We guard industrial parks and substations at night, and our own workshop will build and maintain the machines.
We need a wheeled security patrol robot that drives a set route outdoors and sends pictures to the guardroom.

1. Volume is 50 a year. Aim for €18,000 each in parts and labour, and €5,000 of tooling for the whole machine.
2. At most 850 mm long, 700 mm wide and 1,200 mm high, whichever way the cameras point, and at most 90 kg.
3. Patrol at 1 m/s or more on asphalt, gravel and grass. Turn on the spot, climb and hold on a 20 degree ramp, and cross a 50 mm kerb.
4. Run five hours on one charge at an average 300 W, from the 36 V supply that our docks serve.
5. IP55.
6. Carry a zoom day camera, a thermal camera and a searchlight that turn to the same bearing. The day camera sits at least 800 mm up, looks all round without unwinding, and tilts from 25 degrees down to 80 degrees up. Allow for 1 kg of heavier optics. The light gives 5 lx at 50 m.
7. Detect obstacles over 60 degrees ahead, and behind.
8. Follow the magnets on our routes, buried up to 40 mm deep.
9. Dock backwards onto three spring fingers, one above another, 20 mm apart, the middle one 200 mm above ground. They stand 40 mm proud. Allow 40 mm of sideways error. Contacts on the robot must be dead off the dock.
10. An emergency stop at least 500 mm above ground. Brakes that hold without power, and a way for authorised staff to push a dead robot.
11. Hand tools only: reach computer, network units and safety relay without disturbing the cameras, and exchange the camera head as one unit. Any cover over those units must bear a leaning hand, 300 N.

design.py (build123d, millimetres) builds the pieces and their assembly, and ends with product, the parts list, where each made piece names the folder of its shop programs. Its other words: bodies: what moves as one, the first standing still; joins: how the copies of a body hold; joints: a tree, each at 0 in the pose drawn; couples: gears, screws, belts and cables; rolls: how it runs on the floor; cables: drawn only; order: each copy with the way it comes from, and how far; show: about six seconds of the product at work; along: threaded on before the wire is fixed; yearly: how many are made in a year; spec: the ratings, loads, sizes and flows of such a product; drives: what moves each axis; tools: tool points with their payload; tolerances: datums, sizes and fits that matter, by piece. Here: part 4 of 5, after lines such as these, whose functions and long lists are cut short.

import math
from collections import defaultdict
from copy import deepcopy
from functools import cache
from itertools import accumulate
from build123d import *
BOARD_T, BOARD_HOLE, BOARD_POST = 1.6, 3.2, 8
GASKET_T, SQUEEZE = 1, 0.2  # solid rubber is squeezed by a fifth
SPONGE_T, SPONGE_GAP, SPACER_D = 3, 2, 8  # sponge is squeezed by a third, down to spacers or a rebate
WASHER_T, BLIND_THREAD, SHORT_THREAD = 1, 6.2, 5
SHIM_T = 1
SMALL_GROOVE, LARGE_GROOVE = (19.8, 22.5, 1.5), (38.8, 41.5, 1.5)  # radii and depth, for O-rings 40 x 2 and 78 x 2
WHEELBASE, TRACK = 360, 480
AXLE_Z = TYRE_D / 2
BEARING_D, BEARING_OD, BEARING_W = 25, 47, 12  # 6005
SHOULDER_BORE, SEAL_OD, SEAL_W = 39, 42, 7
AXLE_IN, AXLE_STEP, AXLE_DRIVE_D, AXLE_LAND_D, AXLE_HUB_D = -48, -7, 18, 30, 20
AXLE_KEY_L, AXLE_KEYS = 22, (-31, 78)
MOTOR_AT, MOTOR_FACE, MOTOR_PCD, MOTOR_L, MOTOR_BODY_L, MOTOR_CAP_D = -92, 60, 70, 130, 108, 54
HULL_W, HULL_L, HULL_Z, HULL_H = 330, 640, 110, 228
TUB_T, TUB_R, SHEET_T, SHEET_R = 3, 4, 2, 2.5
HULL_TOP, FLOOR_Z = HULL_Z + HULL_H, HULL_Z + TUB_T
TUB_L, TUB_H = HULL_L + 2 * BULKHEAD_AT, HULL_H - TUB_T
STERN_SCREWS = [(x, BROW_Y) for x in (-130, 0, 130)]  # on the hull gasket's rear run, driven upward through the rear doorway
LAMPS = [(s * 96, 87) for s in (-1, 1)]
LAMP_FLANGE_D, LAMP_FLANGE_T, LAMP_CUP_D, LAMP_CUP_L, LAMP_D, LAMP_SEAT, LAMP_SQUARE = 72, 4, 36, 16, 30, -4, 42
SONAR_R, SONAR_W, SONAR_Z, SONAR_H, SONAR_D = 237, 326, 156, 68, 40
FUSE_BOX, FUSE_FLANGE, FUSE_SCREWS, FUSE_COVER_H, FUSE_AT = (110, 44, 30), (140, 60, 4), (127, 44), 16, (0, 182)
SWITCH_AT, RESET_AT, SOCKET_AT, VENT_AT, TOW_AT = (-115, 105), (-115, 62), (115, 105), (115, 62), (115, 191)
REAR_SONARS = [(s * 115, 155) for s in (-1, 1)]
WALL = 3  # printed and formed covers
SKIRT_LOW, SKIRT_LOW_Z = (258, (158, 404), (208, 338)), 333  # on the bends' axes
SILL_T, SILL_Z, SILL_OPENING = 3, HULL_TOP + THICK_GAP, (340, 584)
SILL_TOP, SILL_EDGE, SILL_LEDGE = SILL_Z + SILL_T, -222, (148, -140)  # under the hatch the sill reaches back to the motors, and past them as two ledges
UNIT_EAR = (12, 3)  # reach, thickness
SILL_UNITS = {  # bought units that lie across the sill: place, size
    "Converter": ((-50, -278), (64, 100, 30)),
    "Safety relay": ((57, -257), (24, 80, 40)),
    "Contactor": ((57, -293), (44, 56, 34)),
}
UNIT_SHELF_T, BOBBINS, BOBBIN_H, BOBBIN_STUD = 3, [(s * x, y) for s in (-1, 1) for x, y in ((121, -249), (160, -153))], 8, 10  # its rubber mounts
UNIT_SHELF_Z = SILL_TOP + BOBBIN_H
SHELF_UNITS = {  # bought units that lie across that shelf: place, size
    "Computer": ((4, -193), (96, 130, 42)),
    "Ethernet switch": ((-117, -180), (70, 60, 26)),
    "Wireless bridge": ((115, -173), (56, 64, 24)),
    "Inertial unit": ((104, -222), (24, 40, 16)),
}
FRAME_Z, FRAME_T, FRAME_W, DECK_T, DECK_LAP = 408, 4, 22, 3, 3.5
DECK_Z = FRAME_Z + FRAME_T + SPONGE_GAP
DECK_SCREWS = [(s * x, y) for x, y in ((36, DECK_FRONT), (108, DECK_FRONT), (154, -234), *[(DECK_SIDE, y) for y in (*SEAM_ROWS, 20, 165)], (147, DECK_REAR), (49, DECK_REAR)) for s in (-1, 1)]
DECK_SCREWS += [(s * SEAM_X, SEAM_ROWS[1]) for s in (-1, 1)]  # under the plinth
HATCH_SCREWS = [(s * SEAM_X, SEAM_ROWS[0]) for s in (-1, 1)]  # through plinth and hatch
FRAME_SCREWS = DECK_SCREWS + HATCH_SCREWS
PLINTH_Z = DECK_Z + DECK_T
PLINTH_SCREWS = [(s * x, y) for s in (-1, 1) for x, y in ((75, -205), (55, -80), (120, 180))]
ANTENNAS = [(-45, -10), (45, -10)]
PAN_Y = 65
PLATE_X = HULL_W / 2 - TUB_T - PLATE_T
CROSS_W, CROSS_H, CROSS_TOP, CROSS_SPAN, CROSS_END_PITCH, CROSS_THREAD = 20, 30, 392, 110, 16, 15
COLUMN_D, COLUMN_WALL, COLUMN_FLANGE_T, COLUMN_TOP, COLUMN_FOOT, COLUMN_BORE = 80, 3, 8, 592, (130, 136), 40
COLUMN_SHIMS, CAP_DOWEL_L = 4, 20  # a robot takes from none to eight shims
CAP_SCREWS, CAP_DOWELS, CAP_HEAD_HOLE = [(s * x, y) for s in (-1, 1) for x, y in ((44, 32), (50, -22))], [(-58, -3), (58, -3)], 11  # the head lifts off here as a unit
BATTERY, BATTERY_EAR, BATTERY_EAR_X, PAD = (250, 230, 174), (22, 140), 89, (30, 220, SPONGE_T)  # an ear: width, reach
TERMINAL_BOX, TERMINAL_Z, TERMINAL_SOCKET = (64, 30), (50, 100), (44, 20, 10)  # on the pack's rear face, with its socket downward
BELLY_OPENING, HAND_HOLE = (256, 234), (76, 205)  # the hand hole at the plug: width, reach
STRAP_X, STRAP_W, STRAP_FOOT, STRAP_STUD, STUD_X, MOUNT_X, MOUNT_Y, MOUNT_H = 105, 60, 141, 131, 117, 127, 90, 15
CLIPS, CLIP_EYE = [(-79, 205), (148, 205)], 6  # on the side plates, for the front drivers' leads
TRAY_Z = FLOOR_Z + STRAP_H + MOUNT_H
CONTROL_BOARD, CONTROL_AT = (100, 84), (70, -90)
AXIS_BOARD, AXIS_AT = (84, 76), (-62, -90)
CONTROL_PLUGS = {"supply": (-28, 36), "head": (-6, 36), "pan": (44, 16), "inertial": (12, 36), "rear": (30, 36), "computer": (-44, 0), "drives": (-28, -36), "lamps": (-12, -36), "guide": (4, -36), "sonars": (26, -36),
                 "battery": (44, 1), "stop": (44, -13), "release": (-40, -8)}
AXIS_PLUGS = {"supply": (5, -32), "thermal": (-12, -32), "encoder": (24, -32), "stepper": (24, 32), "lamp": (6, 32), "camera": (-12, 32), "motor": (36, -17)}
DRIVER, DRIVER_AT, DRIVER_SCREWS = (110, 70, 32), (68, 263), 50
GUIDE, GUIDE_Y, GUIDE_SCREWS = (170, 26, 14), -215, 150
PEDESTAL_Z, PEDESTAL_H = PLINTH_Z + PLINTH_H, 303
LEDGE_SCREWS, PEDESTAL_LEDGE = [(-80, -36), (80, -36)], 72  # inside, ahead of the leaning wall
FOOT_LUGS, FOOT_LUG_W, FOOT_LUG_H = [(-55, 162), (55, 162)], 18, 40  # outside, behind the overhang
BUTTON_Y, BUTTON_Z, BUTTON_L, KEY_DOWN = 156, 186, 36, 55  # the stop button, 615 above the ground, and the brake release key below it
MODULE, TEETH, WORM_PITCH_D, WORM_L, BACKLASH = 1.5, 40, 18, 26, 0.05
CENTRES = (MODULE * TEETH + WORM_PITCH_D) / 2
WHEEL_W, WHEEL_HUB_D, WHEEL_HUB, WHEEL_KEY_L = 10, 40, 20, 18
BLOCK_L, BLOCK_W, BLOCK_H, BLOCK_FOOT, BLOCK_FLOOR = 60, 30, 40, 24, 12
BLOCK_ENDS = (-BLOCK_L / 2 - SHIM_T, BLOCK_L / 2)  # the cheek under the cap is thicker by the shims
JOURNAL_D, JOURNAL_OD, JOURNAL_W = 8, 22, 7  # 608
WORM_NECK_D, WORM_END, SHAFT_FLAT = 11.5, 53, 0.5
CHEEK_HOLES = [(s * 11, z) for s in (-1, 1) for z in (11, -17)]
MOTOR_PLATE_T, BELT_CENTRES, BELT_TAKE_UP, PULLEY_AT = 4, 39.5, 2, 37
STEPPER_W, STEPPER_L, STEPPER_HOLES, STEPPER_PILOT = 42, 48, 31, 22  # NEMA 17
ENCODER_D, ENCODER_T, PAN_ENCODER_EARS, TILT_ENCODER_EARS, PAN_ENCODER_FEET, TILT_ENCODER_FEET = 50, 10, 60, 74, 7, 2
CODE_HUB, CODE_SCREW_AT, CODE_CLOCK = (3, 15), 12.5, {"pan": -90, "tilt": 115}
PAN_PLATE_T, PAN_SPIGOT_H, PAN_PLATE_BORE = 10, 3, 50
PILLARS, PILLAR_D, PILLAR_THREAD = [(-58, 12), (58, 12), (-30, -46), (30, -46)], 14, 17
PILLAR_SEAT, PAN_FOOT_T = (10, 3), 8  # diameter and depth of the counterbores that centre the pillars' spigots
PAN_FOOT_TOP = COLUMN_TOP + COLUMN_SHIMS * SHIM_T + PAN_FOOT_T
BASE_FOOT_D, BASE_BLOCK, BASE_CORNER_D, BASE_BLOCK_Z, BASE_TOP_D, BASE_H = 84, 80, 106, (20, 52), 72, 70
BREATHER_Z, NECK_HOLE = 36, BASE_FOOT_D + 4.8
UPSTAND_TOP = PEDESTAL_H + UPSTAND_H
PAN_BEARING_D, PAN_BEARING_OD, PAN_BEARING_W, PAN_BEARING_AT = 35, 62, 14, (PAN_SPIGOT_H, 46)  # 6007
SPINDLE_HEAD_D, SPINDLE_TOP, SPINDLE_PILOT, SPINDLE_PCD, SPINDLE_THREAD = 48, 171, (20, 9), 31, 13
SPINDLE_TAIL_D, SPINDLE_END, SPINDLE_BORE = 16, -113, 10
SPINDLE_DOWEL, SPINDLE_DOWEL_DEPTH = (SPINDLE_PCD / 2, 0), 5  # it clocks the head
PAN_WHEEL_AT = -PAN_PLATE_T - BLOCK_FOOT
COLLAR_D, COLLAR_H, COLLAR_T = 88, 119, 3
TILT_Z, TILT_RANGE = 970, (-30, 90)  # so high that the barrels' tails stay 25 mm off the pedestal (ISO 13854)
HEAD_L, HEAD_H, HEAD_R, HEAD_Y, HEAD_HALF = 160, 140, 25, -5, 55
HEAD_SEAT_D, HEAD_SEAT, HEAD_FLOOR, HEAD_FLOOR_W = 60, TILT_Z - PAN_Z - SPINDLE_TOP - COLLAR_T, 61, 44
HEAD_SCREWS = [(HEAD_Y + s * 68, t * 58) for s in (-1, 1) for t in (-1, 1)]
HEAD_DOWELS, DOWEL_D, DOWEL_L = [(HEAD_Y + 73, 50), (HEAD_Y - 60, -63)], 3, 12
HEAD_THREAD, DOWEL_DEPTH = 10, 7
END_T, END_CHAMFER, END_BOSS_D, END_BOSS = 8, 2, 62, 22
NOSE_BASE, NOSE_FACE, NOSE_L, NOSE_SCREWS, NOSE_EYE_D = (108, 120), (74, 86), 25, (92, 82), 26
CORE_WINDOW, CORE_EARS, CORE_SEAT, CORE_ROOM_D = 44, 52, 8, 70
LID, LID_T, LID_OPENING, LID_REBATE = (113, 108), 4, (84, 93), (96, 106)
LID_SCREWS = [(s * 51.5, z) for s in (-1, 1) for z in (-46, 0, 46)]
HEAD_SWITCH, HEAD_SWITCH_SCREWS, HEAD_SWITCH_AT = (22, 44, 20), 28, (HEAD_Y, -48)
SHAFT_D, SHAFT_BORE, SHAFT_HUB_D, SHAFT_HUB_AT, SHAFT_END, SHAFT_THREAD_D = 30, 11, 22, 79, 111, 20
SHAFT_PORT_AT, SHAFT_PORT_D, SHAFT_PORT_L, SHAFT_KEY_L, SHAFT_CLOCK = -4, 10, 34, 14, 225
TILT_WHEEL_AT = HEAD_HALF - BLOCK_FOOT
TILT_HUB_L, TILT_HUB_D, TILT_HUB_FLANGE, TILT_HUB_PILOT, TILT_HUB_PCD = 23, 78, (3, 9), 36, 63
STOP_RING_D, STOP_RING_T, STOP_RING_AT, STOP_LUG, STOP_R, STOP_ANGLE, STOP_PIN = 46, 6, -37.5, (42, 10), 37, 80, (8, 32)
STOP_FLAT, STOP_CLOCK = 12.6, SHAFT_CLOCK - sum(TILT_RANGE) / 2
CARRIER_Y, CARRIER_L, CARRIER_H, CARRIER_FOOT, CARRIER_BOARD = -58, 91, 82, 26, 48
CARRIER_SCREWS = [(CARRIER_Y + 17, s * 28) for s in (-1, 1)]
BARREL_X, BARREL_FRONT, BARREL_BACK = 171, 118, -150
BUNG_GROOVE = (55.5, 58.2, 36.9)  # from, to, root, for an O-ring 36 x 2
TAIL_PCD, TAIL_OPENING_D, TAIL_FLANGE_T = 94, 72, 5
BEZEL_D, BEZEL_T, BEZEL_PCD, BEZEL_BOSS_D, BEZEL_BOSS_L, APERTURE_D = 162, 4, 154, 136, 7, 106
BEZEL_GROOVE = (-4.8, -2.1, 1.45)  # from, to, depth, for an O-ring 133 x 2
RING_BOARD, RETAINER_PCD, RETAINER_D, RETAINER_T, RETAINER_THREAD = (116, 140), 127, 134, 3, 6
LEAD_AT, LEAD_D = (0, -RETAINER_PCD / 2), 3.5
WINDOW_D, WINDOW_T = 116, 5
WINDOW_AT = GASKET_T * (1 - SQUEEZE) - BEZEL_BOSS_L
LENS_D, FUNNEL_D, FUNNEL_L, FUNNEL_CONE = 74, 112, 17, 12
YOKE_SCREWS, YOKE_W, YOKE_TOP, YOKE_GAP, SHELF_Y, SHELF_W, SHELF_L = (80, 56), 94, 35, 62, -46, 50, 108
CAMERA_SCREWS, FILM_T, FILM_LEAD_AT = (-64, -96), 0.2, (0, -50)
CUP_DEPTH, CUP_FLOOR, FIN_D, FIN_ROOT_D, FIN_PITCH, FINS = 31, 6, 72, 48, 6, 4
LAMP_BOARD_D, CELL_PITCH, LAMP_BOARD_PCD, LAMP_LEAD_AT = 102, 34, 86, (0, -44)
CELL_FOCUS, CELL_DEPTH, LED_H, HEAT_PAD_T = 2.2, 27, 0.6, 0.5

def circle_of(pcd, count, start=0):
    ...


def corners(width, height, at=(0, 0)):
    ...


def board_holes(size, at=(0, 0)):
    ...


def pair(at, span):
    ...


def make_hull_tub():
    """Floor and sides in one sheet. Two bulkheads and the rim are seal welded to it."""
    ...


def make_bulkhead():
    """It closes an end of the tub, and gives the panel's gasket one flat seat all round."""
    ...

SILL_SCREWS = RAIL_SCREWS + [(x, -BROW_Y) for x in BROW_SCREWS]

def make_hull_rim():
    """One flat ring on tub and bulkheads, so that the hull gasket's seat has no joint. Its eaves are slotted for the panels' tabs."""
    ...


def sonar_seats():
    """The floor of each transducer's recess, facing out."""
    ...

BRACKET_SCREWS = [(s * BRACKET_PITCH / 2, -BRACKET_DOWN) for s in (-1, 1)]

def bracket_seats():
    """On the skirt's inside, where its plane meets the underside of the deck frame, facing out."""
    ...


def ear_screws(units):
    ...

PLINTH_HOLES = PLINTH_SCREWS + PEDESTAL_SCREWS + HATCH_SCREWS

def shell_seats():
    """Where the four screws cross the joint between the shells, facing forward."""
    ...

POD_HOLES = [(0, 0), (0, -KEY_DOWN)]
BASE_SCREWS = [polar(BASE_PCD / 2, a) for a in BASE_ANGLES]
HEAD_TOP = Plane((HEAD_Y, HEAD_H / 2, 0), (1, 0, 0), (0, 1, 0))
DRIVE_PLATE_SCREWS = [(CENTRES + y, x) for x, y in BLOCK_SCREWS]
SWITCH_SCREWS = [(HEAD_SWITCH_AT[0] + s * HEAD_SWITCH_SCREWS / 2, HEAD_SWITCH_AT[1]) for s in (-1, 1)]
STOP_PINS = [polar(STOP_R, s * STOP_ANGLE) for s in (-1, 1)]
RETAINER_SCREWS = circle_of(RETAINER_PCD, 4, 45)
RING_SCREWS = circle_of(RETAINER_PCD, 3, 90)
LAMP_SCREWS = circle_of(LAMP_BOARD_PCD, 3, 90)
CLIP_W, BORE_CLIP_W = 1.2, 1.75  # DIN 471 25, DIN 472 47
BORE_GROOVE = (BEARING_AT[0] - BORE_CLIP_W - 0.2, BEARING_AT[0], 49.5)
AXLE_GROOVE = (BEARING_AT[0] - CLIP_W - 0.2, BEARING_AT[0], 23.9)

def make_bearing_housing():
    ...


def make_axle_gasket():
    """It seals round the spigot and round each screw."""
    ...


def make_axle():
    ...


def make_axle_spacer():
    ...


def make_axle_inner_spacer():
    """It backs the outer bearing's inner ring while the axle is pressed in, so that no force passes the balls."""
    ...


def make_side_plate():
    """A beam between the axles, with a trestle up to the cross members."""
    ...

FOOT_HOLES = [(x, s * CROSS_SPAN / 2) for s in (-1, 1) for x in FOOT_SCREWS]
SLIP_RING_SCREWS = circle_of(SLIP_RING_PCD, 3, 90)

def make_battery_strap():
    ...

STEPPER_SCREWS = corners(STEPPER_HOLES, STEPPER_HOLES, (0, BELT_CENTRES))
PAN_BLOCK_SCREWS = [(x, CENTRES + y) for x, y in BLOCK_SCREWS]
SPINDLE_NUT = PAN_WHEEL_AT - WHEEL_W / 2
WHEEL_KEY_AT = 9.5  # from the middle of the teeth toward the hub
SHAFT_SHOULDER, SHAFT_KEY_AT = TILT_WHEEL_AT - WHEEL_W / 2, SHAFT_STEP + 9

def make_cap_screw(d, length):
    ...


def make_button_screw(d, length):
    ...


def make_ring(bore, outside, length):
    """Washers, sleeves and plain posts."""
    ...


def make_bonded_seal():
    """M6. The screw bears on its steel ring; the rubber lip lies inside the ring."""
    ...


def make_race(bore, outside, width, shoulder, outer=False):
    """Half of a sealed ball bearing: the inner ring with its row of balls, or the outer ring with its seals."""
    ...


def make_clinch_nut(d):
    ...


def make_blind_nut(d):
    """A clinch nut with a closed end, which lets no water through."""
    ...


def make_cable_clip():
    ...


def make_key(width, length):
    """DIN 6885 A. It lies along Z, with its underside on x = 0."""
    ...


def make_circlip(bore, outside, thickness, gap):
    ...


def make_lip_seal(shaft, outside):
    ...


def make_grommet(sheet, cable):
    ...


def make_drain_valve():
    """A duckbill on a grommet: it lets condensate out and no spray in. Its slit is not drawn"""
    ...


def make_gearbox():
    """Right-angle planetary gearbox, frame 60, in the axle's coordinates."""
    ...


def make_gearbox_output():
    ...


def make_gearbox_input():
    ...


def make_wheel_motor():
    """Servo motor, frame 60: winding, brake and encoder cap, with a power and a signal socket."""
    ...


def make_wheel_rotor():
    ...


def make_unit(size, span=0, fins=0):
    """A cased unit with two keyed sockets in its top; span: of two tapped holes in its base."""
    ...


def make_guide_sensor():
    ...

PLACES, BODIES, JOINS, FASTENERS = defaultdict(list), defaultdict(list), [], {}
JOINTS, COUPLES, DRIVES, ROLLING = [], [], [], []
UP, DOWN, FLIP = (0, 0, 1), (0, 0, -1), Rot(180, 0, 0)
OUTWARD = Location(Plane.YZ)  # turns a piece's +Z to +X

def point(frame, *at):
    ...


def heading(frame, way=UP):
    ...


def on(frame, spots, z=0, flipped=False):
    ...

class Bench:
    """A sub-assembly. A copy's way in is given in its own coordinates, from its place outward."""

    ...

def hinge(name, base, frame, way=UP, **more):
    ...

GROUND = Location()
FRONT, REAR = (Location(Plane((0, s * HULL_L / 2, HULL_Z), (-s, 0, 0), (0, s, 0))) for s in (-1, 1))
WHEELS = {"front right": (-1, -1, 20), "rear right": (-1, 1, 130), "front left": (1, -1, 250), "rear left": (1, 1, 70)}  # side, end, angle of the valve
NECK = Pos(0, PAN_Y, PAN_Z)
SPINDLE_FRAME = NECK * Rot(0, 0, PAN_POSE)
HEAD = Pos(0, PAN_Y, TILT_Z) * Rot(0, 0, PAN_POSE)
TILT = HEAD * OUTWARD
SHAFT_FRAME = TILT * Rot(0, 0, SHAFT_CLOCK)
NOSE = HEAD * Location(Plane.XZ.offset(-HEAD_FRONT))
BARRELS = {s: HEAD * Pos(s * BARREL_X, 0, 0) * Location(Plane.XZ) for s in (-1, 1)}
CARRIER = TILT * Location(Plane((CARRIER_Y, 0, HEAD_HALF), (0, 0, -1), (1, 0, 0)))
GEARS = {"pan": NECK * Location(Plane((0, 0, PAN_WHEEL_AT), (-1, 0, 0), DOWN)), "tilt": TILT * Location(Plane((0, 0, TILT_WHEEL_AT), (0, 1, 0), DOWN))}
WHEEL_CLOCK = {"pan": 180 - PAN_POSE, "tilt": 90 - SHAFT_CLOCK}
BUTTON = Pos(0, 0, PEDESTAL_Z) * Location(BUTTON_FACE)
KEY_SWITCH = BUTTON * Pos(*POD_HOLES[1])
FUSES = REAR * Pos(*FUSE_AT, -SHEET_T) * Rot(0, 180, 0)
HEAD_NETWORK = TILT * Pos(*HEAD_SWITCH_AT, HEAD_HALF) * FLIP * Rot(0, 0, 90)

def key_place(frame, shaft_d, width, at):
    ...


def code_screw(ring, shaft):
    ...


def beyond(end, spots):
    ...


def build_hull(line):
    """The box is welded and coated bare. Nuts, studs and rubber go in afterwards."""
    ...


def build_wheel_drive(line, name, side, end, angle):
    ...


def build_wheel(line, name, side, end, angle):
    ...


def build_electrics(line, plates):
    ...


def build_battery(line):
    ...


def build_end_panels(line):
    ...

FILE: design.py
def build_column(line):
    bench, axis = Bench("column"), Pos(0, PAN_Y, 0)
    foot = bench.put("Column foot", axis * Pos(0, 0, CROSS_TOP))
    tube = bench.put("Column tube", axis * Pos(0, 0, CROSS_TOP + COLUMN_FLANGE_T), weld=foot)  # TIG fillets
    bench.put("Column cap", axis * Pos(0, 0, COLUMN_TOP - COLUMN_FLANGE_T), weld=tube)
    line.mount(bench)
    line.fasten("Cap screw", "M8x25", on(axis, FOOT_HOLES, CROSS_TOP + COLUMN_FLANGE_T))


def build_covers(line):
    """The skirt is welded and coated bare. Nuts, sealing washers and screws go in afterwards."""
    weldment, seats = Bench("skirt weldment"), [Pos(0, 0, SKIRT_LOW_Z) * Location(seat) for seat in bracket_seats()]
    sill = weldment.put("Sill", Pos(0, 0, SILL_Z))
    back = weldment.put("Skirt back", Pos(0, 0, SKIRT_LOW_Z), weld=sill)  # TIG, ground flush outside
    front = weldment.put("Skirt front", Pos(0, 0, SKIRT_LOW_Z), (0, -1, 0), 260, weld=sill + back)
    brackets = weldment.put("Skirt bracket", seats, DOWN, 30)  # held by sheet clamps through their holes
    weldment.put("Deck frame", Pos(0, 0, FRAME_Z), weld=back + front + brackets)
    bench = Bench("skirt")
    bench.mount(weldment)
    for seat, bracket in zip(seats, brackets):
        bench.fasten("Clinch nut", "M4", on(seat, BRACKET_SCREWS, -SHEET_T, True), press=[bracket])
        bench.fasten("Button screw", "M4x8", on(seat, BRACKET_SCREWS, SHEET_T), sealed=True)
    bench.fasten("Clinch nut", "M4", on(GROUND, ear_screws(SILL_UNITS) + BOBBINS, SILL_Z, True), press=sill)
    bench.fasten("Clinch nut", "M5", on(GROUND, STERN_SCREWS, SILL_TOP), path=[(0, 0, 5), (0, -40, 0), (0, 0, -60)], press=sill)  # set with a yoke squeezer
    line.put("Hull gasket", Pos(0, 0, HULL_TOP), UP, 280)
    line.put("Hull spacer", on(GROUND, SILL_SCREWS + STERN_SCREWS, HULL_TOP))
    line.mount(bench, travel=290)
    line.fasten("Button screw", "M5x16", on(GROUND, SILL_SCREWS, SILL_TOP), travel=20)
    line.fasten("Button screw", "M5x16", on(GROUND, STERN_SCREWS, HULL_Z + TUB_H, True), path=[(0, 0, 40), (0, -60, 0)])
    line.put("Deck gasket", Pos(0, 0, FRAME_Z + FRAME_T), UP, 210)
    line.put("Gasket spacer", on(GROUND, FRAME_SCREWS, FRAME_Z + FRAME_T))
    bench = Bench("deck")
    deck = bench.put("Deck", Pos(0, 0, DECK_Z))
    bench.put("Blind standoff", on(GROUND, beyond(1, PLINTH_HOLES), DECK_Z), DOWN, press=deck)
    bench.put("Antenna", on(GROUND, ANTENNAS, PLINTH_Z))
    bench.fasten("Thin nut", "M8", on(GROUND, ANTENNAS, DECK_Z, True))
    line.mount(bench, travel=250)
    line.fasten("Button screw", "M4x10", on(GROUND, beyond(1, DECK_SCREWS), PLINTH_Z), sealed=True)
    line.put("Plinth seal", Pos(0, 0, PLINTH_Z), UP, 200, glue=deck)
    line.put("Plinth back", Pos(0, 0, PLINTH_Z), UP, 200)
    line.fasten("Button screw", "M4x8", on(GROUND, beyond(1, PLINTH_SCREWS), PEDESTAL_Z))


def fit_units(line, units, z):
    for piece, (at, _) in units.items():
        line.put(piece, Pos(*at, z) * Rot(0, 0, -90), UP, 90)
    line.fasten("Button screw", "M4x8", on(GROUND, ear_screws(units), z + UNIT_EAR[1]), travel=90)


def build_hatch(line):
    """Switchgear, computer and network go in through the open hatch, which closes last, with its half of the plinth on it."""
    fit_units(line, SILL_UNITS, SILL_TOP)
    line.put("Shelf mount", on(GROUND, BOBBINS, SILL_TOP), UP, 90)
    bench, top = Bench("unit shelf"), UNIT_SHELF_Z + UNIT_SHELF_T
    shelf = bench.put("Unit shelf", Pos(0, 0, UNIT_SHELF_Z))
    bench.fasten("Clinch nut", "M4", on(GROUND, ear_screws(SHELF_UNITS), UNIT_SHELF_Z, True), press=shelf)
    line.mount(bench, travel=90)
    line.fasten("Lock nut", "M4", on(GROUND, BOBBINS, top), travel=90)
    fit_units(line, SHELF_UNITS, top)
    bench, posts = Bench("deck hatch"), beyond(-1, PLINTH_SCREWS)
    hatch = bench.put("Deck hatch", Pos(0, 0, DECK_Z))
    bench.put("Blind standoff", on(GROUND, posts, DECK_Z), DOWN, press=hatch)
    bench.put("Through standoff", on(GROUND, HATCH_SCREWS, DECK_Z), DOWN, press=hatch)
    bench.put("Plinth front", Pos(0, 0, PLINTH_Z))
    bench.fasten("Button screw", "M4x8", on(GROUND, posts, PEDESTAL_Z))
    line.mount(bench, travel=120)
    line.fasten("Button screw", "M4x10", on(GROUND, beyond(-1, DECK_SCREWS), PLINTH_Z), sealed=True)
    line.fasten("Button screw", "M4x25", on(GROUND, HATCH_SCREWS, PEDESTAL_Z), sealed=True)


def worm_drive(joint, base, wheel):
    """Stepper, 2:1 belt and worm on their block, for the wheel of that joint."""
    bench, worm, rotor = Bench(f"{joint} worm drive", base), f"{joint} worm", f"{joint} rotor"
    block_at = GEARS[joint] * Pos(0, CENTRES, 0)
    axis = block_at * OUTWARD
    spun, motor_at = axis * Rot(0, 0, (180 + TEETH * (WHEEL_CLOCK[joint] - 90)) % 360), axis * Pos(0, BELT_CENTRES, 0)
    cheek, outside, cap = BLOCK_L / 2, BLOCK_ENDS[1] + MOTOR_PLATE_T, BLOCK_ENDS[0] - MOTOR_PLATE_T
    seat = bench.put("Worm block", block_at)
    rings = bench.bearing(608, axis * Pos(0, 0, -cheek), seat, worm, DOWN)
    shaft = bench.put("Worm", spun, UP, 70, worm, press=rings)
    JOINS.append([*bench.bearing(608, axis * Pos(0, 0, cheek - JOURNAL_W), seat, worm), *shaft, "press"])
    bench.put("Worm shim", axis * Pos(0, 0, BLOCK_ENDS[0]), DOWN)
    bench.put("Bearing cap", axis * Pos(0, 0, cap), DOWN)
    bench.put("Motor plate", axis * Pos(0, 0, cheek))
    bench.fasten("Cap screw", "M3x10", on(axis, CHEEK_HOLES, outside) + on(axis, CHEEK_HOLES, cap, True))
    motor = bench.unit([("Stepper motor", motor_at * Pos(0, 0, cheek), None), ("Stepper rotor", motor_at * Pos(0, 0, cheek), rotor)], DOWN, 100)
    bench.fasten("Cap screw", "M3x8", on(axis, STEPPER_SCREWS, outside))
    pulleys = []
    for piece, frame, bore, body in (("Motor pulley", motor_at, 5, rotor), ("Worm pulley", spun, JOURNAL_D, worm)):
        pulleys += bench.put(piece, frame * Pos(0, 0, PULLEY_AT), body=body)
        bench.fasten("Set screw", "M3x6", frame * Pos(bore / 2 - SHAFT_FLAT + 6, 0, PULLEY_AT + 3.5) * OUTWARD, travel=12, body=body)
    belt, = bench.put("Toothed belt", axis * Pos(0, 0, PULLEY_AT + 8.5), in_place="wound")  # slipped over the pulleys before the stepper is slid out
    hinge(worm, base, axis)
    hinge(rotor, base, motor_at)
    COUPLES.append({"follows": worm, "drive": joint, "ratio": TEETH if joint == "tilt" else -TEETH, "between": shaft + wheel})
    COUPLES.append({"follows": rotor, "drive": worm, "between": pulleys, "belt": belt})
    DRIVES.append({"joint": joint, "by": motor, "rated": 6, "peak": 10, "speed": {"pan": 60, "tilt": 30}[joint]})
    return bench


def pan_foot():
    """The plate under the pillars, with slip ring and encoder; and the sleeve by which the spindle turns the slip ring."""
    bench, top = Bench("pan foot"), Pos(0, PAN_Y, PAN_FOOT_TOP)
    foot = bench.put("Pan foot", top * Pos(0, 0, -PAN_FOOT_T))
    bench.fasten("Dowel", "3x20", on(top, CAP_DOWELS, DOWEL_DEPTH - PAN_FOOT_T - CAP_DOWEL_L), way=DOWN, press=foot)
    _, stub = bench.unit([("Slip ring", top, None), ("Slip ring rotor", top * Pos(0, 0, -27.9), "pan")])
    bench.fasten("Cap screw", "M3x8", on(top, SLIP_RING_SCREWS, 2.5))
    coupling = bench.put("Slip ring sleeve", top * Pos(0, 0, 8), body="pan", press=[stub])
    bench.unit([("Pan encoder", top, None), ("Pan encoder ring", top * Pos(0, 0, PAN_ENCODER_FEET) * Rot(0, 0, CODE_CLOCK["pan"]), "pan")])
    bench.fasten("Cap screw", "M3x16", on(top, circle_of(PAN_ENCODER_EARS, 2), PAN_ENCODER_FEET + 2))
    bench.put("Pillar", on(top, PILLARS))
    bench.fasten("Cap screw", "M6x20", on(top, PILLARS, -PAN_FOOT_T, True))
    return bench, coupling


def build_pan(line):
    hinge("pan", "chassis", NECK)
    foot, coupling = pan_foot()
    base = line.put("Pan base", NECK)
    rings = line.bearing(6007, NECK * Pos(0, 0, PAN_BEARING_AT[1]), base, "pan", DOWN)
    between = SPINDLE_FRAME * Pos(0, 0, PAN_BEARING_AT[0] + PAN_BEARING_W)
    line.put("Pan spacer", between, DOWN, 60)
    line.put("Pan inner spacer", between, DOWN, 60, "pan")
    rings += line.bearing(6007, NECK * Pos(0, 0, PAN_BEARING_AT[0]), base, "pan", DOWN)
    line.put("Pan seal", NECK * Pos(0, 0, BASE_H - SEAL_W), press=base)
    line.put("Neck seal", Pos(0, PAN_Y, PEDESTAL_Z + UPSTAND_TOP), DOWN, press=base)
    line.put("Pan plate", NECK, DOWN)
    line.fasten("Cap screw", "M5x20", on(NECK, BASE_SCREWS, -PAN_PLATE_T, True))
    line.put("Pan spindle", SPINDLE_FRAME, UP, 200, "pan", press=rings + coupling)
    line.put("Pan sleeve", NECK * Pos(0, 0, PAN_WHEEL_AT + WHEEL_HUB), DOWN, 130, "pan")
    line.put("Worm wheel key", key_place(SPINDLE_FRAME, BEARING_D, 8, PAN_WHEEL_AT + WHEEL_KEY_AT), (1, 0, 0), 70, "pan")
    wheel = line.put("Worm wheel", GEARS["pan"] * Rot(0, 0, WHEEL_CLOCK["pan"]), UP, 110, "pan")
    line.put("Spindle lock nut", SPINDLE_FRAME * Pos(0, 0, SPINDLE_NUT - 7), DOWN, 90, "pan")
    line.mount(worm_drive("pan", "chassis", wheel), GEARS["pan"], way=(0, 1, 0), travel=60)
    line.fasten("Button screw", "M6x20", on(NECK, PAN_BLOCK_SCREWS), travel=100)
    line.mount(foot, way=DOWN, travel=130)
    line.fasten("Button screw", "M6x20", on(NECK, PILLARS), travel=100)
    line.fasten("Set screw", "M3x3", code_screw(PLACES["Pan encoder ring"][0], SPINDLE_TAIL_D), travel=70, body="pan")
    line.put("Breather", NECK * Pos(-BASE_BLOCK / 2, 0, BREATHER_Z) * Rot(0, -90, 0))


def build_centre_housing(line):
    line.body = "pan"
    line.fasten("Dowel", "3x12", on(SPINDLE_FRAME, [SPINDLE_DOWEL], SPINDLE_TOP - SPINDLE_DOWEL_DEPTH), press=["Pan spindle-1"])
    line.put("Neck collar", SPINDLE_FRAME * Pos(0, 0, SPINDLE_TOP), travel=140)
    line.fasten("O ring", "40x2", SPINDLE_FRAME * Pos(0, 0, SPINDLE_TOP + COLLAR_T - SMALL_GROOVE[2] + 1))
    frame = line.put("Head frame", TILT, (0, 1, 0))
    line.fasten("Cap screw", "M5x25", on(HEAD, circle_of(SPINDLE_PCD, 4, 45), -HEAD_FLOOR), travel=160)
    for s in (-1, 1):
        line.fasten("Dowel", "3x12", on(TILT, HEAD_DOWELS, s * HEAD_HALF - DOWEL_L / 2), way=(0, 0, s), press=frame)

    hinge("tilt", "pan", TILT, DOWN, range=list(TILT_RANGE))
    bench = Bench("tilt drive", "pan")
    plate = bench.put("Drive plate", TILT * Pos(0, 0, HEAD_HALF))
    bench.put("Head gasket", TILT * Pos(0, 0, HEAD_HALF + SPONGE_GAP - SPONGE_T), DOWN, glue=plate)  # self-adhesive
    ring = bench.bearing(6005, TILT * Pos(0, 0, HEAD_HALF), plate, "tilt", DOWN)
    shelf = Bench("board carrier", "pan")
    posts = board_holes(AXIS_BOARD, (CARRIER_BOARD, 0))
    carrier = shelf.put("Board carrier", CARRIER)
    shelf.fasten("Standoff", "M3x8", on(CARRIER, posts), way=DOWN, press=carrier)
    shelf.fasten("Clinch nut", "M4", on(TILT, CARRIER_SCREWS, HEAD_HALF - SHEET_T, True), travel=110, press=carrier)
    shelf.put("Axis board", CARRIER * Pos(CARRIER_BOARD, 0, BOARD_POST))
    shelf.fasten("Button screw", "M3x6", on(CARRIER, posts, BOARD_POST + BOARD_T))
    bench.mount(shelf, TILT, way=DOWN)
    bench.put("Head Ethernet switch", HEAD_NETWORK)
    bench.fasten("Button screw", "M4x14", on(TILT, CARRIER_SCREWS + SWITCH_SCREWS, HEAD_HALF + END_T), sealed=True)
    spindle = Bench("tilt shaft", "tilt")
    spindle.put("Tilt shaft", SHAFT_FRAME, press=ring)
    spindle.put("Worm wheel key", key_place(SHAFT_FRAME, BEARING_D, 8, TILT_WHEEL_AT + WHEEL_KEY_AT), (1, 0, 0))
    wheel = spindle.put("Worm wheel", GEARS["tilt"] * Rot(0, 0, WHEEL_CLOCK["tilt"]), DOWN, 100)
    spindle.put("Tilt spacer", TILT * Pos(0, 0, TILT_WHEEL_AT + WHEEL_HUB), UP, 70)
    stop = TILT * Pos(0, 0, STOP_RING_AT) * Rot(0, 0, sum(TILT_RANGE) / 2)
    spindle.put("Stop ring", stop, DOWN, 90)
    spindle.fasten("Set screw", "M3x10", stop * Rot(0, 0, STOP_CLOCK) * Pos(STOP_FLAT + 10, 0, STOP_RING_T / 2) * OUTWARD)
    bench.mount(spindle, TILT, way=DOWN, travel=160)
    bench.mount(worm_drive("tilt", "pan", wheel), GEARS["tilt"], way=(0, 1, 0), travel=70)
    bench.fasten("Button screw", "M6x20", on(TILT, DRIVE_PLATE_SCREWS, HEAD_HALF + END_T), sealed=True)
    bench.put("Tilt seal", TILT * Pos(0, 0, HEAD_HALF + END_BOSS - SEAL_W), UP, 50, press=plate)
    line.mount(bench, TILT, travel=180)
    line.fasten("Cap screw", "M4x16", on(TILT, HEAD_SCREWS, HEAD_HALF + END_T))

    bench, face = Bench("encoder plate", "pan"), TILT * Pos(0, 0, -HEAD_HALF)
    line.put("Wave washer", face, DOWN, 70, "tilt")
    plate = bench.put("Encoder plate", face)
    bench.put("Head gasket", face * Pos(0, 0, -SPONGE_GAP), glue=plate)  # self-adhesive
    bench.bearing(6005, face * Pos(0, 0, -BEARING_W), plate, "tilt")
    bench.put("Tilt seal", face * FLIP * Pos(0, 0, END_BOSS - SEAL_W), press=plate)
    for spot in STOP_PINS:
        pin = bench.fasten("Dowel", "8x32", on(face, [spot], -END_T), press=plate)
        bench.put("Stop buffer", on(face, [spot], STOP_PIN[1] - 2 * END_T), press=pin)
    code_ring = face * Pos(0, 0, TILT_ENCODER_FEET) * Rot(0, 0, CODE_CLOCK["tilt"])
    bench.unit([("Tilt encoder", face, None), ("Tilt encoder ring", code_ring, "tilt")])
    bench.fasten("Cap screw", "M3x8", on(face, circle_of(TILT_ENCODER_EARS, 2), TILT_ENCODER_FEET + 2))
    line.mount(bench, TILT, way=DOWN, travel=90)
    line.fasten("Cap screw", "M4x16", on(face, HEAD_SCREWS, -END_T, True))
    line.fasten("Set screw", "M3x3", code_screw(code_ring, SHAFT_D), travel=70, body="tilt")
    lid = TILT * Location(HEAD_TOP)
    line.put("Lid gasket", lid * Pos(0, 0, -SPONGE_GAP))
    line.put("Head lid", lid)
    line.fasten("Button screw", "M3x8", on(lid, LID_SCREWS, LID_T))

    bench = Bench("nose", "pan")
    nose = bench.put("Nose", NOSE)
    bench.fasten("Insert", "M3x5", on(NOSE, pair((0, 0), CORE_EARS), CORE_SEAT, True), press=nose)
    bench.put("Thermal window", NOSE * Pos(0, 0, NOSE_L - 4), glue=nose)  # bedded in silicone
    bench.put("Thermal camera", NOSE * Pos(0, 0, CORE_SEAT), DOWN)
    bench.fasten("Cap screw", "M3x8", on(NOSE, pair((0, 0), CORE_EARS), CORE_SEAT - 3, True))
    bench.fasten("O ring", "78x2", NOSE * Pos(0, 0, LARGE_GROOVE[2] - 1), way=DOWN)
    line.mount(bench, NOSE)
    line.fasten("Cap screw", "M3x8", on(NOSE, corners(*NOSE_SCREWS), 4))


def optics(side):
    """Bezel, window and light ring, with the zoom camera (right) or the searchlight (left) behind them."""
    name = "camera" if side < 0 else "searchlight"
    bench, front = Bench(f"{name} optics", "tilt"), BARRELS[side] * Pos(0, 0, BARREL_FRONT)
    back = front * Pos(0, 0, -BEZEL_BOSS_L)
    bezel = bench.put("Bezel", front)
    bed = bench.put("Window gasket", front * Pos(0, 0, WINDOW_AT + WINDOW_T), DOWN)
    window = bench.put("Window", front * Pos(0, 0, WINDOW_AT), DOWN, glue=bed)  # bedded in silicone
    bench.put("Window gasket", front * Pos(0, 0, WINDOW_AT - GASKET_T), DOWN)
    inner = Bench(name, "tilt")
    if side < 0:
        bench.put("Window heater", front * Pos(0, 0, WINDOW_AT), DOWN, glue=window)  # self-adhesive
        bench.put("Lens funnel", back, DOWN)
        yoke = back * Pos(0, 0, -FUNNEL_L)
        shelf = yoke * Location(Plane.XZ.offset(-SHELF_Y))
        inner.put("Camera bracket", yoke)
        inner.unit([("Zoom camera", yoke, None), ("Zoom lens", yoke, None)], (0, 1, 0), 90)
        inner.fasten("Button screw", "M4x8", on(shelf, [(0, z) for z in CAMERA_SCREWS]))
        bench.fasten("Cap screw", "M3x8", on(back, RETAINER_SCREWS, -RETAINER_T, True))
        bench.mount(inner, yoke, way=DOWN)
        bench.fasten("Button screw", "M3x6", on(yoke, corners(*YOKE_SCREWS), -SHEET_T, True))
    else:
        floor = back * Pos(0, 0, HEAT_PAD_T - CUP_DEPTH)
        inner.put("Lamp cup", back)
        inner.put("Thermal pad", back * Pos(0, 0, -CUP_DEPTH))
        inner.put("Searchlight board", floor)
        inner.put("Reflector", floor * Pos(0, 0, BOARD_T))
        inner.fasten("Cap screw", "M3x12", on(floor, LAMP_SCREWS, BOARD_T + 5.5))
        bench.mount(inner, back, way=DOWN)
        bench.fasten("Cap screw", "M3x8", on(back, RETAINER_SCREWS, -RETAINER_T, True))
    bench.put("Lead bush", back * Pos(*LEAD_AT, -RETAINER_T), press=bezel)
    bench.put("Ring board", front * Pos(0, 0, BEZEL_T))
    bench.fasten("Button screw", "M3x6", on(front, RING_SCREWS, BEZEL_T + BOARD_T))
    bench.put("Light ring", front * Pos(0, 0, BEZEL_T), glue=bezel)  # bedded in silicone
    bench.fasten("O ring", "133x2", front * Pos(0, 0, sum(BEZEL_GROOVE[:2]) / 2), way=DOWN, travel=160)
    return bench


def build_barrel(line, side):
    line.body = "tilt"
    piece, frame = "Camera barrel" if side < 0 else "Lamp barrel", BARRELS[side]
    hub = SHAFT_FRAME * Rot(90 - 90 * side, 0, 0) * Pos(0, 0, SHAFT_HUB_AT)
    hub_screws, tail_screws = circle_of(TILT_HUB_PCD, 4, 45 - SHAFT_CLOCK), circle_of(TAIL_PCD, 4, 45)
    line.put("Barrel key", key_place(SHAFT_FRAME, SHAFT_HUB_D, 6, side * SHAFT_KEY_AT), (1, 0, 0))
    bench = Bench(piece.lower(), "tilt")
    barrel = bench.put(piece, frame)
    bench.fasten("Insert", "M3x5", on(frame, circle_of(BEZEL_PCD, 6), BARREL_FRONT) + on(frame, tail_screws, BARREL_BACK, True), press=barrel)
    bench.fasten("Insert", "M5x8", on(hub, hub_screws, TILT_HUB_FLANGE[1], True), press=barrel)
    bench.fasten("O ring", "40x2", hub * Pos(0, 0, TILT_HUB_FLANGE[1] + SMALL_GROOVE[2] - 1), way=DOWN)
    bench.put("Tilt hub", hub, DOWN)
    bench.fasten("Button screw", "M5x12", on(hub, hub_screws, TILT_HUB_FLANGE[0], True))
    line.mount(bench, hub, travel=60)
    line.put("Barrel lock nut", hub * Pos(0, 0, TILT_HUB_L + 6) * FLIP, DOWN, 170)
    bench, outboard = Bench(f"{piece.lower()} bung", "tilt"), frame * Rot(0, 0, 90 - 90 * side)
    bench.put("Barrel bung", outboard, snap=barrel)
    bench.fasten("O ring", "36x2", outboard * Pos(sum(BUNG_GROOVE[:2]) / 2, 0, 0) * OUTWARD, way=DOWN)
    line.mount(bench, hub)
    line.mount(optics(side), frame, travel=190)
    line.fasten("Cap screw", "M3x8", on(frame, circle_of(BEZEL_PCD, 6), BARREL_FRONT + BEZEL_T))
    line.fasten("O ring", "78x2", frame * Pos(0, 0, BARREL_BACK + LARGE_GROOVE[2] - 1), way=DOWN)
    line.put("Tail cap", frame * Pos(0, 0, BARREL_BACK), DOWN)
    line.fasten("Cap screw", "M3x10", on(frame, tail_screws, BARREL_BACK - TAIL_FLANGE_T, True), travel=70)


def build_head(line):
    """The pan-tilt head is built, run and leak tested on the bench, and goes onto the column with two dowels and four screws."""
    bench = Bench("pan-tilt head")
    build_pan(bench)
    build_centre_housing(bench)
    for side in BARRELS:
        build_barrel(bench, side)
    for k in range(COLUMN_SHIMS):
        line.put("Column shim", Pos(0, PAN_Y, COLUMN_TOP + k * SHIM_T))
    line.mount(bench, travel=60)
    line.fasten("Cap screw", "M6x25", on(Pos(0, PAN_Y, COLUMN_TOP), CAP_SCREWS, -COLUMN_FLANGE_T, True))


def build_pedestal(line):
    bench, foot = Bench("pedestal back"), Pos(0, 0, PEDESTAL_Z)
    seats = [foot * Location(seat) for seat in shell_seats()]
    shell = bench.put("Pedestal back", foot)
    bench.fasten("Insert", "M4x6", seats, press=shell)
    bench.put("Back foot seal", foot, DOWN, glue=shell)
    for side in ("Right", "Left"):
        bench.put(f"{side} seam seal", foot, (0, -1, 0), glue=shell)
    bench.put("Emergency stop button", BUTTON, UP, 60)
    bench.put("Brake release key switch", KEY_SWITCH, UP, 60)
    bench.put("Panel nut", on(BUTTON, POD_HOLES, -WALL - 1, True), UP, 200)
    line.mount(bench, way=(0, 1, 0), travel=220)
    line.fasten("Button screw", "M4x12", on(foot, LEDGE_SCREWS, WALL + 1), path=[(0, 0, 20), (0, -160, 0)])
    line.fasten("Button screw", "M4x12", on(foot, FOOT_LUGS, WALL + 1))
    bench = Bench("pedestal front")
    bench.put("Front foot seal", foot, DOWN, glue=bench.put("Pedestal front", foot))
    line.mount(bench, way=(0, -1, 0), travel=220)
    line.fasten("Cap screw", "M4x10", [seat * Pos(0, 0, WALL * abs(heading(seat)[1])) for seat in seats], sealed=True)


def build_robot():
    line = Bench("robot")
    plates = build_hull(line)
    for name, where in WHEELS.items():
        build_wheel_drive(line, name, *where)
    build_electrics(line, plates)
    build_column(line)
    build_covers(line)
    build_end_panels(line)
    build_head(line)
    build_pedestal(line)
    build_hatch(line)
    build_battery(line)
    for name, where in WHEELS.items():
        build_wheel(line, name, *where)
    return line.steps


ORDER = build_robot()  # each cable is laid and plugged before the cover over it goes on, which has no step here


# ======== Harness

ALOFT = FRAME_Z - 5


def cable(d, colour, *runs):
    """runs: a body, a frame and the corners of the way in that frame. Each corner is bent to a radius of over three diameters."""
    way = [(body, Vector(point(frame, *at))) for body, frame, points in runs for at in points]
    legs = [b - a for (_, a), (_, b) in zip(way, way[1:])]
    through = [(*way[0], legs[0])]
    for (body, corner), before, after in zip(way[1:], legs, legs[1:]):
        cut = 3.2 * d * math.tan(math.radians(before.get_angle(after) / 2))
        through += [(body, corner - before.normalized() * cut, before), (body, corner + after.normalized() * cut, after)]
    through.append((*way[-1], legs[-1]))
    return {"d": d, "finish": f"{colour} rubber", "through": [[body, [round(v, 2) for v in at], [round(v, 4) for v in leg.normalized()]] for body, at, leg in through]}


def fixed(d, colour, *points):
    return cable(d, colour, ("chassis", GROUND, points))


def socket(unit, end, across=0):
    _, depth, height = {**SHELF_UNITS, **SILL_UNITS}[unit][1]
    return point(PLACES[unit][0], across, end * (depth / 2 - 7), height - 8)


def plug(name, board=(CONTROL_AT, CONTROL_PLUGS)):
    (x, y), (dx, dy) = board[0], board[1][name]
    return x + dx, y + dy, TRAY_Z + BOARD_POST + BOARD_T + 1


def fused(x, row, y):
    """Out of the fuse box's upper (1) or lower (-1) row of terminals, forward to y."""
    start = point(FUSES, x, row * (FUSE_BOX[1] / 2 - 7), FUSE_BOX[2] - 8)
    return [start, (start[0], y, start[2])]


def overhead(d, colour, start, *rest):
    """Up out of a plug on the tray, across under the cross members, and down."""
    level = CROSS_TOP - CROSS_H - 11 + d
    return fixed(d, colour, start, (*start[:2], level), (*rest[0][:2], level), *rest)


def ahead(d, colour, start, *rest):
    """Up out of a plug on the tray, forward between the motors under the unit shelf, and down."""
    level, (x, y, _) = SILL_Z - 2 * d, rest[0]
    return fixed(d, colour, start, (*start[:2], level), (x, start[1], level), (x, y, level), *rest)

def aloft(d, colour, start, lane, *rest):
    """Up out of a socket, along the lane over computer and cross members, and on to the end."""
    return fixed(d, colour, start, *[(x, y, ALOFT) for x, y, *_ in (start, *lane, rest[0])], *rest)


def from_pack(x, z):
    """Down out of the battery's socket, back over the hand hole, and up to that height."""
    y, low, back = (BATTERY[1] + TERMINAL_BOX[1]) / 2, FLOOR_Z + 15, HAND_HOLE[1] + 15
    return [(x, y, HULL_Z + TERMINAL_Z[0] + TERMINAL_SOCKET[2]), (x, y, low), (x, back, low), (x, back, z)]


def release_cables():
    """They climb beside the column to the key switch's side terminals."""
    def to_key(side, y, up=0):
        terminal = point(KEY_SWITCH, -side * 9.5, up, 4 - BUTTON_L)
        return (side * 68, y, terminal[2]), (side * 40, *terminal[1:]), terminal

    x, y, z = point(REAR, *TOW_AT, -26)
    yield aloft(3, "yellow", socket("Converter", -1, 10), [(80, -170), (68, -30)], *to_key(1, 60))
    yield fixed(3, "yellow", (x, y, z), (x, 255, z), (x, 255, ALOFT), (-68, 109, ALOFT), *to_key(-1, 109, 2))
    yield aloft(3, "white", plug("release"), [(-68, -50)], *to_key(-1, 60, -2))
    yield fixed(4, "yellow", point(KEY_SWITCH, 0, 10, 4 - BUTTON_L), point(BUTTON, 0, -10, 4 - BUTTON_L))


def stop_cables():
    x, y, z = point(BUTTON, 0, 0, -BUTTON_L)
    yield aloft(4, "yellow", socket("Safety relay", -1, -4), [(-69, -70)], (-69, 104, z), (x, 104, z), (x, y, z))
    x, y, z = point(REAR, *RESET_AT, -BUTTON_L)
    yield aloft(3, "blue", socket("Safety relay", 1, 6), [(126, -200)], (126, 235, 200), (x, y - 14, z), (x, y, z))
    yield aloft(3, "yellow", socket("Safety relay", 1, -6), [], socket("Contactor", 1, 8))
    yield aloft(3, "grey", socket("Safety relay", 1, 2), [], plug("stop"))
    yield aloft(2.5, "orange", socket("Safety relay", 1, -2), [], plug("motor", (AXIS_AT, AXIS_PLUGS)))
    yield aloft(2.5, "orange", socket("Safety relay", -1, 0), [], (20, -30, 355), (0, PAN_Y - 6, 355), (0, PAN_Y - 6, PAN_FOOT_TOP - 34))


def chassis_cables():
    pan_board = AXIS_AT, AXIS_PLUGS
    driver_z = FLOOR_Z + DRIVER[2] - 8
    sx, sy, sz = point(REAR, *SWITCH_AT, -40)
    cap_z = PAN_FOOT_TOP + PAN_ENCODER_FEET + ENCODER_T / 2
    for d, x in ((6, 12), (3.5, -15)):
        terminal, _ = fused(x, -1, 0)
        yield fixed(d, "red", *from_pack(x, terminal[2]), terminal)
    yield overhead(3, "grey", plug("battery"), *from_pack(0, 0)[2::-1])
    yield fixed(6, "red", *fused(22, -1, 254), (sx + 4, 254, sz), (sx + 4, sy, sz))
    yield aloft(6, "red", socket("Contactor", 1, -4), [(92, 150)], (sx - 4, 246, sz + 4), (sx - 4, sy, sz + 4))
    yield aloft(6, "red", socket("Contactor", -1), [(80, -100), (80, 160)], *fused(4, 1, 240)[::-1])
    yield fixed(5, "red", *fused(5, -1, 260), (sx - 3, 260, sz - 5), (sx - 3, sy, sz - 5))
    yield aloft(5, "red", socket("Converter", -1), [(-103, 160)], *fused(-4, 1, 250)[::-1])
    for colour, lane, terminal in zip(("black", "blue", "red"), (-2, -6, -10), PLACES["Ring terminal"]):
        x, y, z = point(terminal, -11, 0, 2.5)
        yield fixed(3.5, colour, *fused(lane, -1, 274), (lane, 274, z), (lane, y, z), (x, y, z))
    x, y, z = point(REAR, *SOCKET_AT, -26)
    yield fixed(5, "red", *fused(-21, -1, 268), (x, 268, z), (x, y, z))
    for side, end, _ in WHEELS.values():
        x, y, mx, my = side * DRIVER_AT[0], DRIVER_AT[1], side * (HULL_W / 2 + MOTOR_AT), WHEELBASE / 2
        inner, outer, mz = end * (y - DRIVER[1] / 2 + 7), end * (y + DRIVER[1] / 2 - 7), AXLE_Z + MOTOR_FACE
        lane, level = side * (PLATE_X - CLIP_EYE), CLIPS[0][1]
        way = [(side * 100, 266, 300), (lane, 266, level), (lane, -266, level)] if end < 0 else [(x, 266, level)]
        yield fixed(5, "red", *fused(side * (17 - 4 * end), 1, 266), *way, (x, outer, 170), (x, outer, driver_z))
        yield (ahead if end < 0 else overhead)(3, "green", plug("drives"), (side * 20, end * 190, 162), (x - side * 18, outer, 162), (x - side * 18, outer, driver_z))
        yield fixed(5, "orange", (mx, inner + end, driver_z), (mx, inner + 4 * end, mz + 71), (mx, end * (my + 42), mz + 71))
        yield fixed(4, "green", (mx - side * 12, inner, driver_z), (mx - side * 12, inner, mz), (mx, inner + end * 10, mz + MOTOR_L - 11), (mx, end * (my + 40), mz + MOTOR_L - 11))
    for k, end in enumerate((socket("Ethernet switch", -1, 10), socket("Computer", -1, 20), socket("Wireless bridge", -1, 8), plug("supply"), socket("Safety relay", -1, 4))):
        yield aloft(3.5, "yellow", socket("Converter", 1, 6 * k - 12), [], end)
    yield aloft(4, "blue", socket("Computer", -1), [], socket("Ethernet switch", 1, 12))
    yield aloft(4, "blue", socket("Wireless bridge", -1, -6), [], socket("Ethernet switch", 1))
    yield aloft(3, "grey", socket("Computer", 1, -20), [], plug("computer"))
    yield aloft(3, "grey", socket("Inertial unit", 1), [], plug("inertial"))
    yield overhead(3, "yellow", plug("pan"), plug("supply", pan_board))
    for x, y in ANTENNAS:
        start = socket("Wireless bridge", 1, -x / 9)
        yield fixed(2.5, "black", start, (*start[:2], 390), (x, y, 390), (x, y, PLINTH_Z - 12))
    for at in LAMPS:
        x, y, z = point(FRONT, *at, LAMP_SEAT - 18)
        yield ahead(3, "white", plug("lamps"), (x / 3, GUIDE_Y, z), (x / 3, -272, z), (x, -272, z), (x, y, z))
    for at in REAR_SONARS:
        x, y, z = point(REAR, *at, -24)
        yield overhead(3, "grey", plug("rear"), (x, 275, z), (x, y, z))
    yield ahead(4, "grey", plug("guide"), (0, GUIDE_Y, HULL_Z - 3))
    backs = [point(FRONT * Pos(0, SONAR_Z) * Location(seat), 0, 0, -5.5) for seat in sonar_seats()]
    yield ahead(5, "grey", plug("sonars"), (8, GUIDE_Y, backs[2][2]), (0, -280, backs[2][2]), (0, -345, backs[2][2]), backs[2])
    for a, b in zip(backs, backs[1:]):
        yield fixed(2.5, "grey", a, b)
    yield aloft(4, "blue", socket("Ethernet switch", 1, -12), [(-94, -100)], (-20, -30, 355), (-4, PAN_Y, 355), (-4, PAN_Y, PAN_FOOT_TOP - 34))
    yield overhead(4, "yellow", plug("head"), (4, PAN_Y, PAN_FOOT_TOP - 34))
    x, y, z = point(GEARS["pan"], BLOCK_L / 2 - STEPPER_L - 5, CENTRES - 12, BELT_CENTRES)
    start = plug("stepper", pan_board)
    yield fixed(4, "black", start, (*start[:2], 345), (69, 96, 345), (69, 100, 560), (60, 108, 600), (52, y, z), (x, y, z))
    start = plug("encoder", pan_board)
    yield fixed(3, "grey", start, (*start[:2], 350), (69, 32, 350), (69, 32, cap_z), (18, PAN_Y - 18, cap_z))


def head_cables():
    def from_board(name, *points, out=-30):
        x, y = AXIS_PLUGS[name]
        along = HEAD_HALF - CARRIER_BOARD - x
        return "pan", TILT, [(CARRIER_Y + BOARD_POST + BOARD_T + 1, y, along), (out, y, along), *points]

    def from_switch(end, across, *points):
        start = point(TILT.inverse() * HEAD_NETWORK, across, end * (HEAD_SWITCH[1] / 2 - 7), HEAD_SWITCH[2] - 8)
        return "pan", TILT, [start, (*start[:2], 20), *points]

    stepper = TILT_WHEEL_AT - BELT_CENTRES
    rotor = PAN_FOOT_TOP + 16 - TILT_Z
    yield cable(4, "yellow", from_board("supply", (-2.2, -75, 0), (-2.2, rotor, 0), out=-2.2))
    yield cable(2.5, "orange", from_board("motor", (0.4, -45, -3.3), (0.4, rotor, -3.3)))
    yield cable(3.5, "blue", from_switch(-1, 0, (2.2, -40, 0), (2.2, rotor, 0)))
    yield cable(3.5, "blue", from_switch(1, 2, (-30, -50, -6), (-72, -50, -8), (-72, -18, -8)))
    yield cable(3, "black", from_board("stepper", (-34, -40, -26), (CENTRES - 12, -40, stepper), (CENTRES - 12, BLOCK_L / 2 - STEPPER_L - 5, stepper), out=-36))
    yield cable(2.5, "grey", from_board("encoder", (-28, -28, -47), (-18, -18, -47)))
    yield cable(3, "grey", from_board("thermal", (-32, -52, 17), (-70, -49, 8), (-72, -18, 8), out=-32))
    yield cable(2, "yellow", from_board("thermal", out=-32), ("pan", TILT, from_switch(-1, 3)[2][::-1]))
    glow = [(*LEAD_AT, 80), (*LEAD_AT, BARREL_FRONT + BEZEL_T + BOARD_T)]
    camera = BARREL_FRONT - BEZEL_BOSS_L - FUNNEL_L - 129
    for side, d, colour, lane, rest in ((-1, 3.5, "blue", 2.5, [(44, 10, camera - 25), (0, 10, camera - 25), (0, 10, camera)]),
                                        (-1, 2.5, "red", -0.8, [(44, 4, camera - 31), (-7, 10, camera - 31), (-7, 10, camera)]),
                                        (-1, 2.5, "white", -3.4, [(42, -35, 15), (22, -58, 45), *glow]),
                                        (1, 2.5, "red", 1.5, [(*LAMP_LEAD_AT, 45), (*LAMP_LEAD_AT, BARREL_FRONT - BEZEL_BOSS_L - CUP_DEPTH + HEAT_PAD_T + BOARD_T)]),
                                        (1, 2.5, "white", -2.5, [(-42, -35, 15), (-22, -58, 45), *glow])):
        loop = from_board("camera" if side < 0 else "lamp", (-31, -24, SHAFT_PORT_AT - side * 18), out=-26)
        if colour == "blue":  # a loop of twice the length that full tilt asks
            loop = from_switch(1, -2, (-20, -44, -24), (-32, -20, -24), (-29, -26, SHAFT_PORT_AT + 26))
        port = "tilt", TILT, [(-11, -11, SHAFT_PORT_AT - side * 6), (0, lane, SHAFT_PORT_AT + side * 10)]
        yield cable(d, colour, loop, port, ("tilt", BARRELS[side], [(-side * 44, lane, 0), *rest]))
    yield cable(2, "red", ("tilt", BARRELS[-1], [(8, 10, camera), (8, 10, camera - 12), (*FILM_LEAD_AT, camera - 12), (*FILM_LEAD_AT, BARREL_FRONT + WINDOW_AT - 1)]))


# Rails. A cable as drawn holds both poles, but for the three from the charging strips. All stays under 60 V, and the hull floats.
#   36 V, 40 A    battery > 40 A fuse > main switch > contactor, in 6 mm2 > a 15 A fuse for each servo driver (10 A, 20 A peak), in 1.5 mm2
#   36 V, 4 A     main switch > 7.5 A fuse > converter, which stays on when the drives are cut
#   36 V, 10 A    charging socket > 15 A fuse > the battery's charging port; its contacts are shrouded, and it needs no pilot
#   36 V, 10 A    outer charging strips > 15 A fuse > relay in the fuse box > the same port; the dock feeds the coil by the middle strip, so off the dock the strips are dead
#   24 V, 5 A     converter, limited in current > computer, Ethernet switch, wireless bridge, safety relay, control board (4 A fuse)
#   24 V, 2 A     control board > pan axis board, and through the slip ring, two circuits a pole, to the tilt axis board (2.5 A fuses); no motor hangs on it
#   24 V, 2 A     converter > the safety relay's instant contacts > the motor plugs of both axis boards (2.5 A fuses), thin orange cables; four more circuits of the slip ring
#   24 V, 1.2 A   converter (key held left) or tow socket (key held right) > control board (2 A fuse, diode) > the drivers' brake release inputs, with the CAN pair
#   12 V, 2 A     made on the tilt axis board, for both cameras, the head's Ethernet switch, the demister and the light rings
#   5 V, 3.3 V    made on each board, for logic, encoders, sonars and the inertial unit
# Loads
#   wheel motors and brakes    servo drivers, orange cable; encoders and Hall sensors, green cable; CAN from the control board
#   pan stepper, pan encoder   axis board on the tray, two cables beside the column; its camera and lamp plugs stay empty
#   tilt stepper, tilt encoder, thermal camera    axis board in the head; RS-485 passes the slip ring
#   zoom camera, demister, searchlight, light rings    axis board in the head, through the hollow tilt shaft
#   pictures       both cameras > the head's Ethernet switch > slip ring > Ethernet switch on the unit shelf, blue cables
#   headlamps, sonars, guide sensor, inertial unit     control board
#   battery gauge  the BMS reports charge, current and temperature to the control board by RS-485
# Stop circuit
#   stop button    two NC channels to the safety relay, which at once cuts the only supply of the pan and tilt bridges; the worms hold the head
#   wheels         the control board's stop plug senses that cut and ramps them down; after 1 s the relay drops the contactor regardless, and the brakes close
#   brake release  only while the key is held over; its NC contacts then open both stop channels, so the robot can neither drive nor be reset. Let go, the brakes close
#   restart        only by the reset button, with the contactor's mirror contact in its loop; the contactor precharges the drivers first
#   runaway        the contactor's coil returns through the stop plug, so the control board can drop it too
CABLES = [*chassis_cables(), *stop_cables(), *release_cables(), *head_cables()]  # without their ties, their plugs and the slack that lets head, end panels and optics be drawn out

if __name__ == "__main__":
    assembly = Compound(children=[
        *[place * make_hull_tub() for place in PLACES["Hull tub"]],  # Hull tub
        *[place * make_bulkhead() for place in PLACES["Bulkhead"]],  # Bulkhead
        *[place * make_hull_rim() for place in PLACES["Hull rim"]],  # Hull rim
        *[place * make_clinch_nut(4) for place in PLACES["Clinch nut M4"]],  # Clinch nut M4
        *[place * make_blind_nut(4) for place in PLACES["Blind nut M4"]],  # Blind nut M4
        *[place * make_blind_nut(5) for place in PLACES["Blind nut M5"]],  # Blind nut M5
        *[place * make_ring(0, 5, 12) for place in PLACES["Stud M5x12"]],  # Stud M5x12
        *[place * make_grommet(TUB_T, 4) for place in PLACES["Floor grommet"]],  # Floor grommet
        *[place * make_drain_valve() for place in PLACES["Drain valve"]],  # Drain valve
        *[place * make_guide_sensor() for place in PLACES["Guide sensor"]],  # Guide sensor
        *[place * make_button_screw(4, 12) for place in PLACES["Button screw M4x12, nylon patch"]],  # Button screw M4x12, nylon patch
        *[place * make_side_plate() for place in PLACES["Side plate"]],  # Side plate
        *[place * make_bonded_seal() for place in PLACES["Sealing washer M6"]],  # Sealing washer M6
        *[place * make_button_screw(6, 12) for place in PLACES["Button screw M6x12, nylon patch"]],  # Button screw M6x12, nylon patch
        *[place * make_bearing_housing() for place in PLACES["Bearing housing"]],  # Bearing housing
        *[place * make_race(BEARING_D, BEARING_OD, BEARING_W, 32, True) for place in PLACES["Bearing 6005 outer ring"]],  # Bearing 6005 outer ring
        *[place * make_race(BEARING_D, BEARING_OD, BEARING_W, 32) for place in PLACES["Bearing 6005 inner ring"]],  # Bearing 6005 inner ring
        *[place * make_axle_spacer() for place in PLACES["Axle spacer"]],  # Axle spacer
        *[place * make_axle_inner_spacer() for place in PLACES["Axle inner spacer"]],  # Axle inner spacer
        *[place * make_circlip(42, BORE_GROOVE[2], BORE_CLIP_W, 8) for place in PLACES["Bore circlip"]],  # Bore circlip
        *[place * make_axle() for place in PLACES["Axle"]],  # Axle
        *[place * make_circlip(AXLE_GROOVE[2], 29.5, CLIP_W, 3) for place in PLACES["Axle circlip"]],  # Axle circlip
        *[place * make_lip_seal(AXLE_LAND_D, SEAL_OD) for place in PLACES["Axle seal"]],  # Axle seal
        *[place * make_key(6, AXLE_KEY_L) for place in PLACES["Axle key"]],  # Axle key
        *[place * make_axle_gasket() for place in PLACES["Axle gasket"]],  # Axle gasket
        *[place * make_gearbox() for place in PLACES["Gearbox"]],  # Gearbox
        *[place * make_gearbox_output() for place in PLACES["Gearbox output"]],  # Gearbox output
        *[place * make_gearbox_input() for place in PLACES["Gearbox input"]],  # Gearbox input
        *[place * make_wheel_motor() for place in PLACES["Wheel motor"]],  # Wheel motor
        *[place * make_wheel_rotor() for place in PLACES["Wheel motor rotor"]],  # Wheel motor rotor
        *[place * make_cap_screw(5, 16) for place in PLACES["Cap screw M5x16, nylon patch"]],  # Cap screw M5x16, nylon patch
        *[place * make_cap_screw(6, 30) for place in PLACES["Cap screw M6x30, nylon patch"]],  # Cap screw M6x30, nylon patch
        *[place * make_unit(DRIVER, DRIVER_SCREWS, 8) for place in PLACES["Servo driver"]],  # Servo driver
        *[place * make_ring(4.1, 9, WASHER_T) for place in PLACES["Sealing washer M4"]],  # Sealing washer M4
        *[place * make_button_screw(4, 10) for place in PLACES["Button screw M4x10, nylon patch"]],  # Button screw M4x10, nylon patch
        *[place * make_cable_clip() for place in PLACES["Cable clip"]],  # Cable clip
        *[place * make_battery_strap() for place in PLACES["Battery strap"]],  # Battery strap
        *[place * make_ring(0, 4, 6) for place in PLACES["Stud M4x6"]],  # Stud M4x6
        *[place * make_clinch_nut(5) for place in PLACES["Clinch nut M5"]],  # Clinch nut M5
        *[place * make_ring(4, 15, MOUNT_H) for place in PLACES["Rubber mount"]],  # Rubber mount
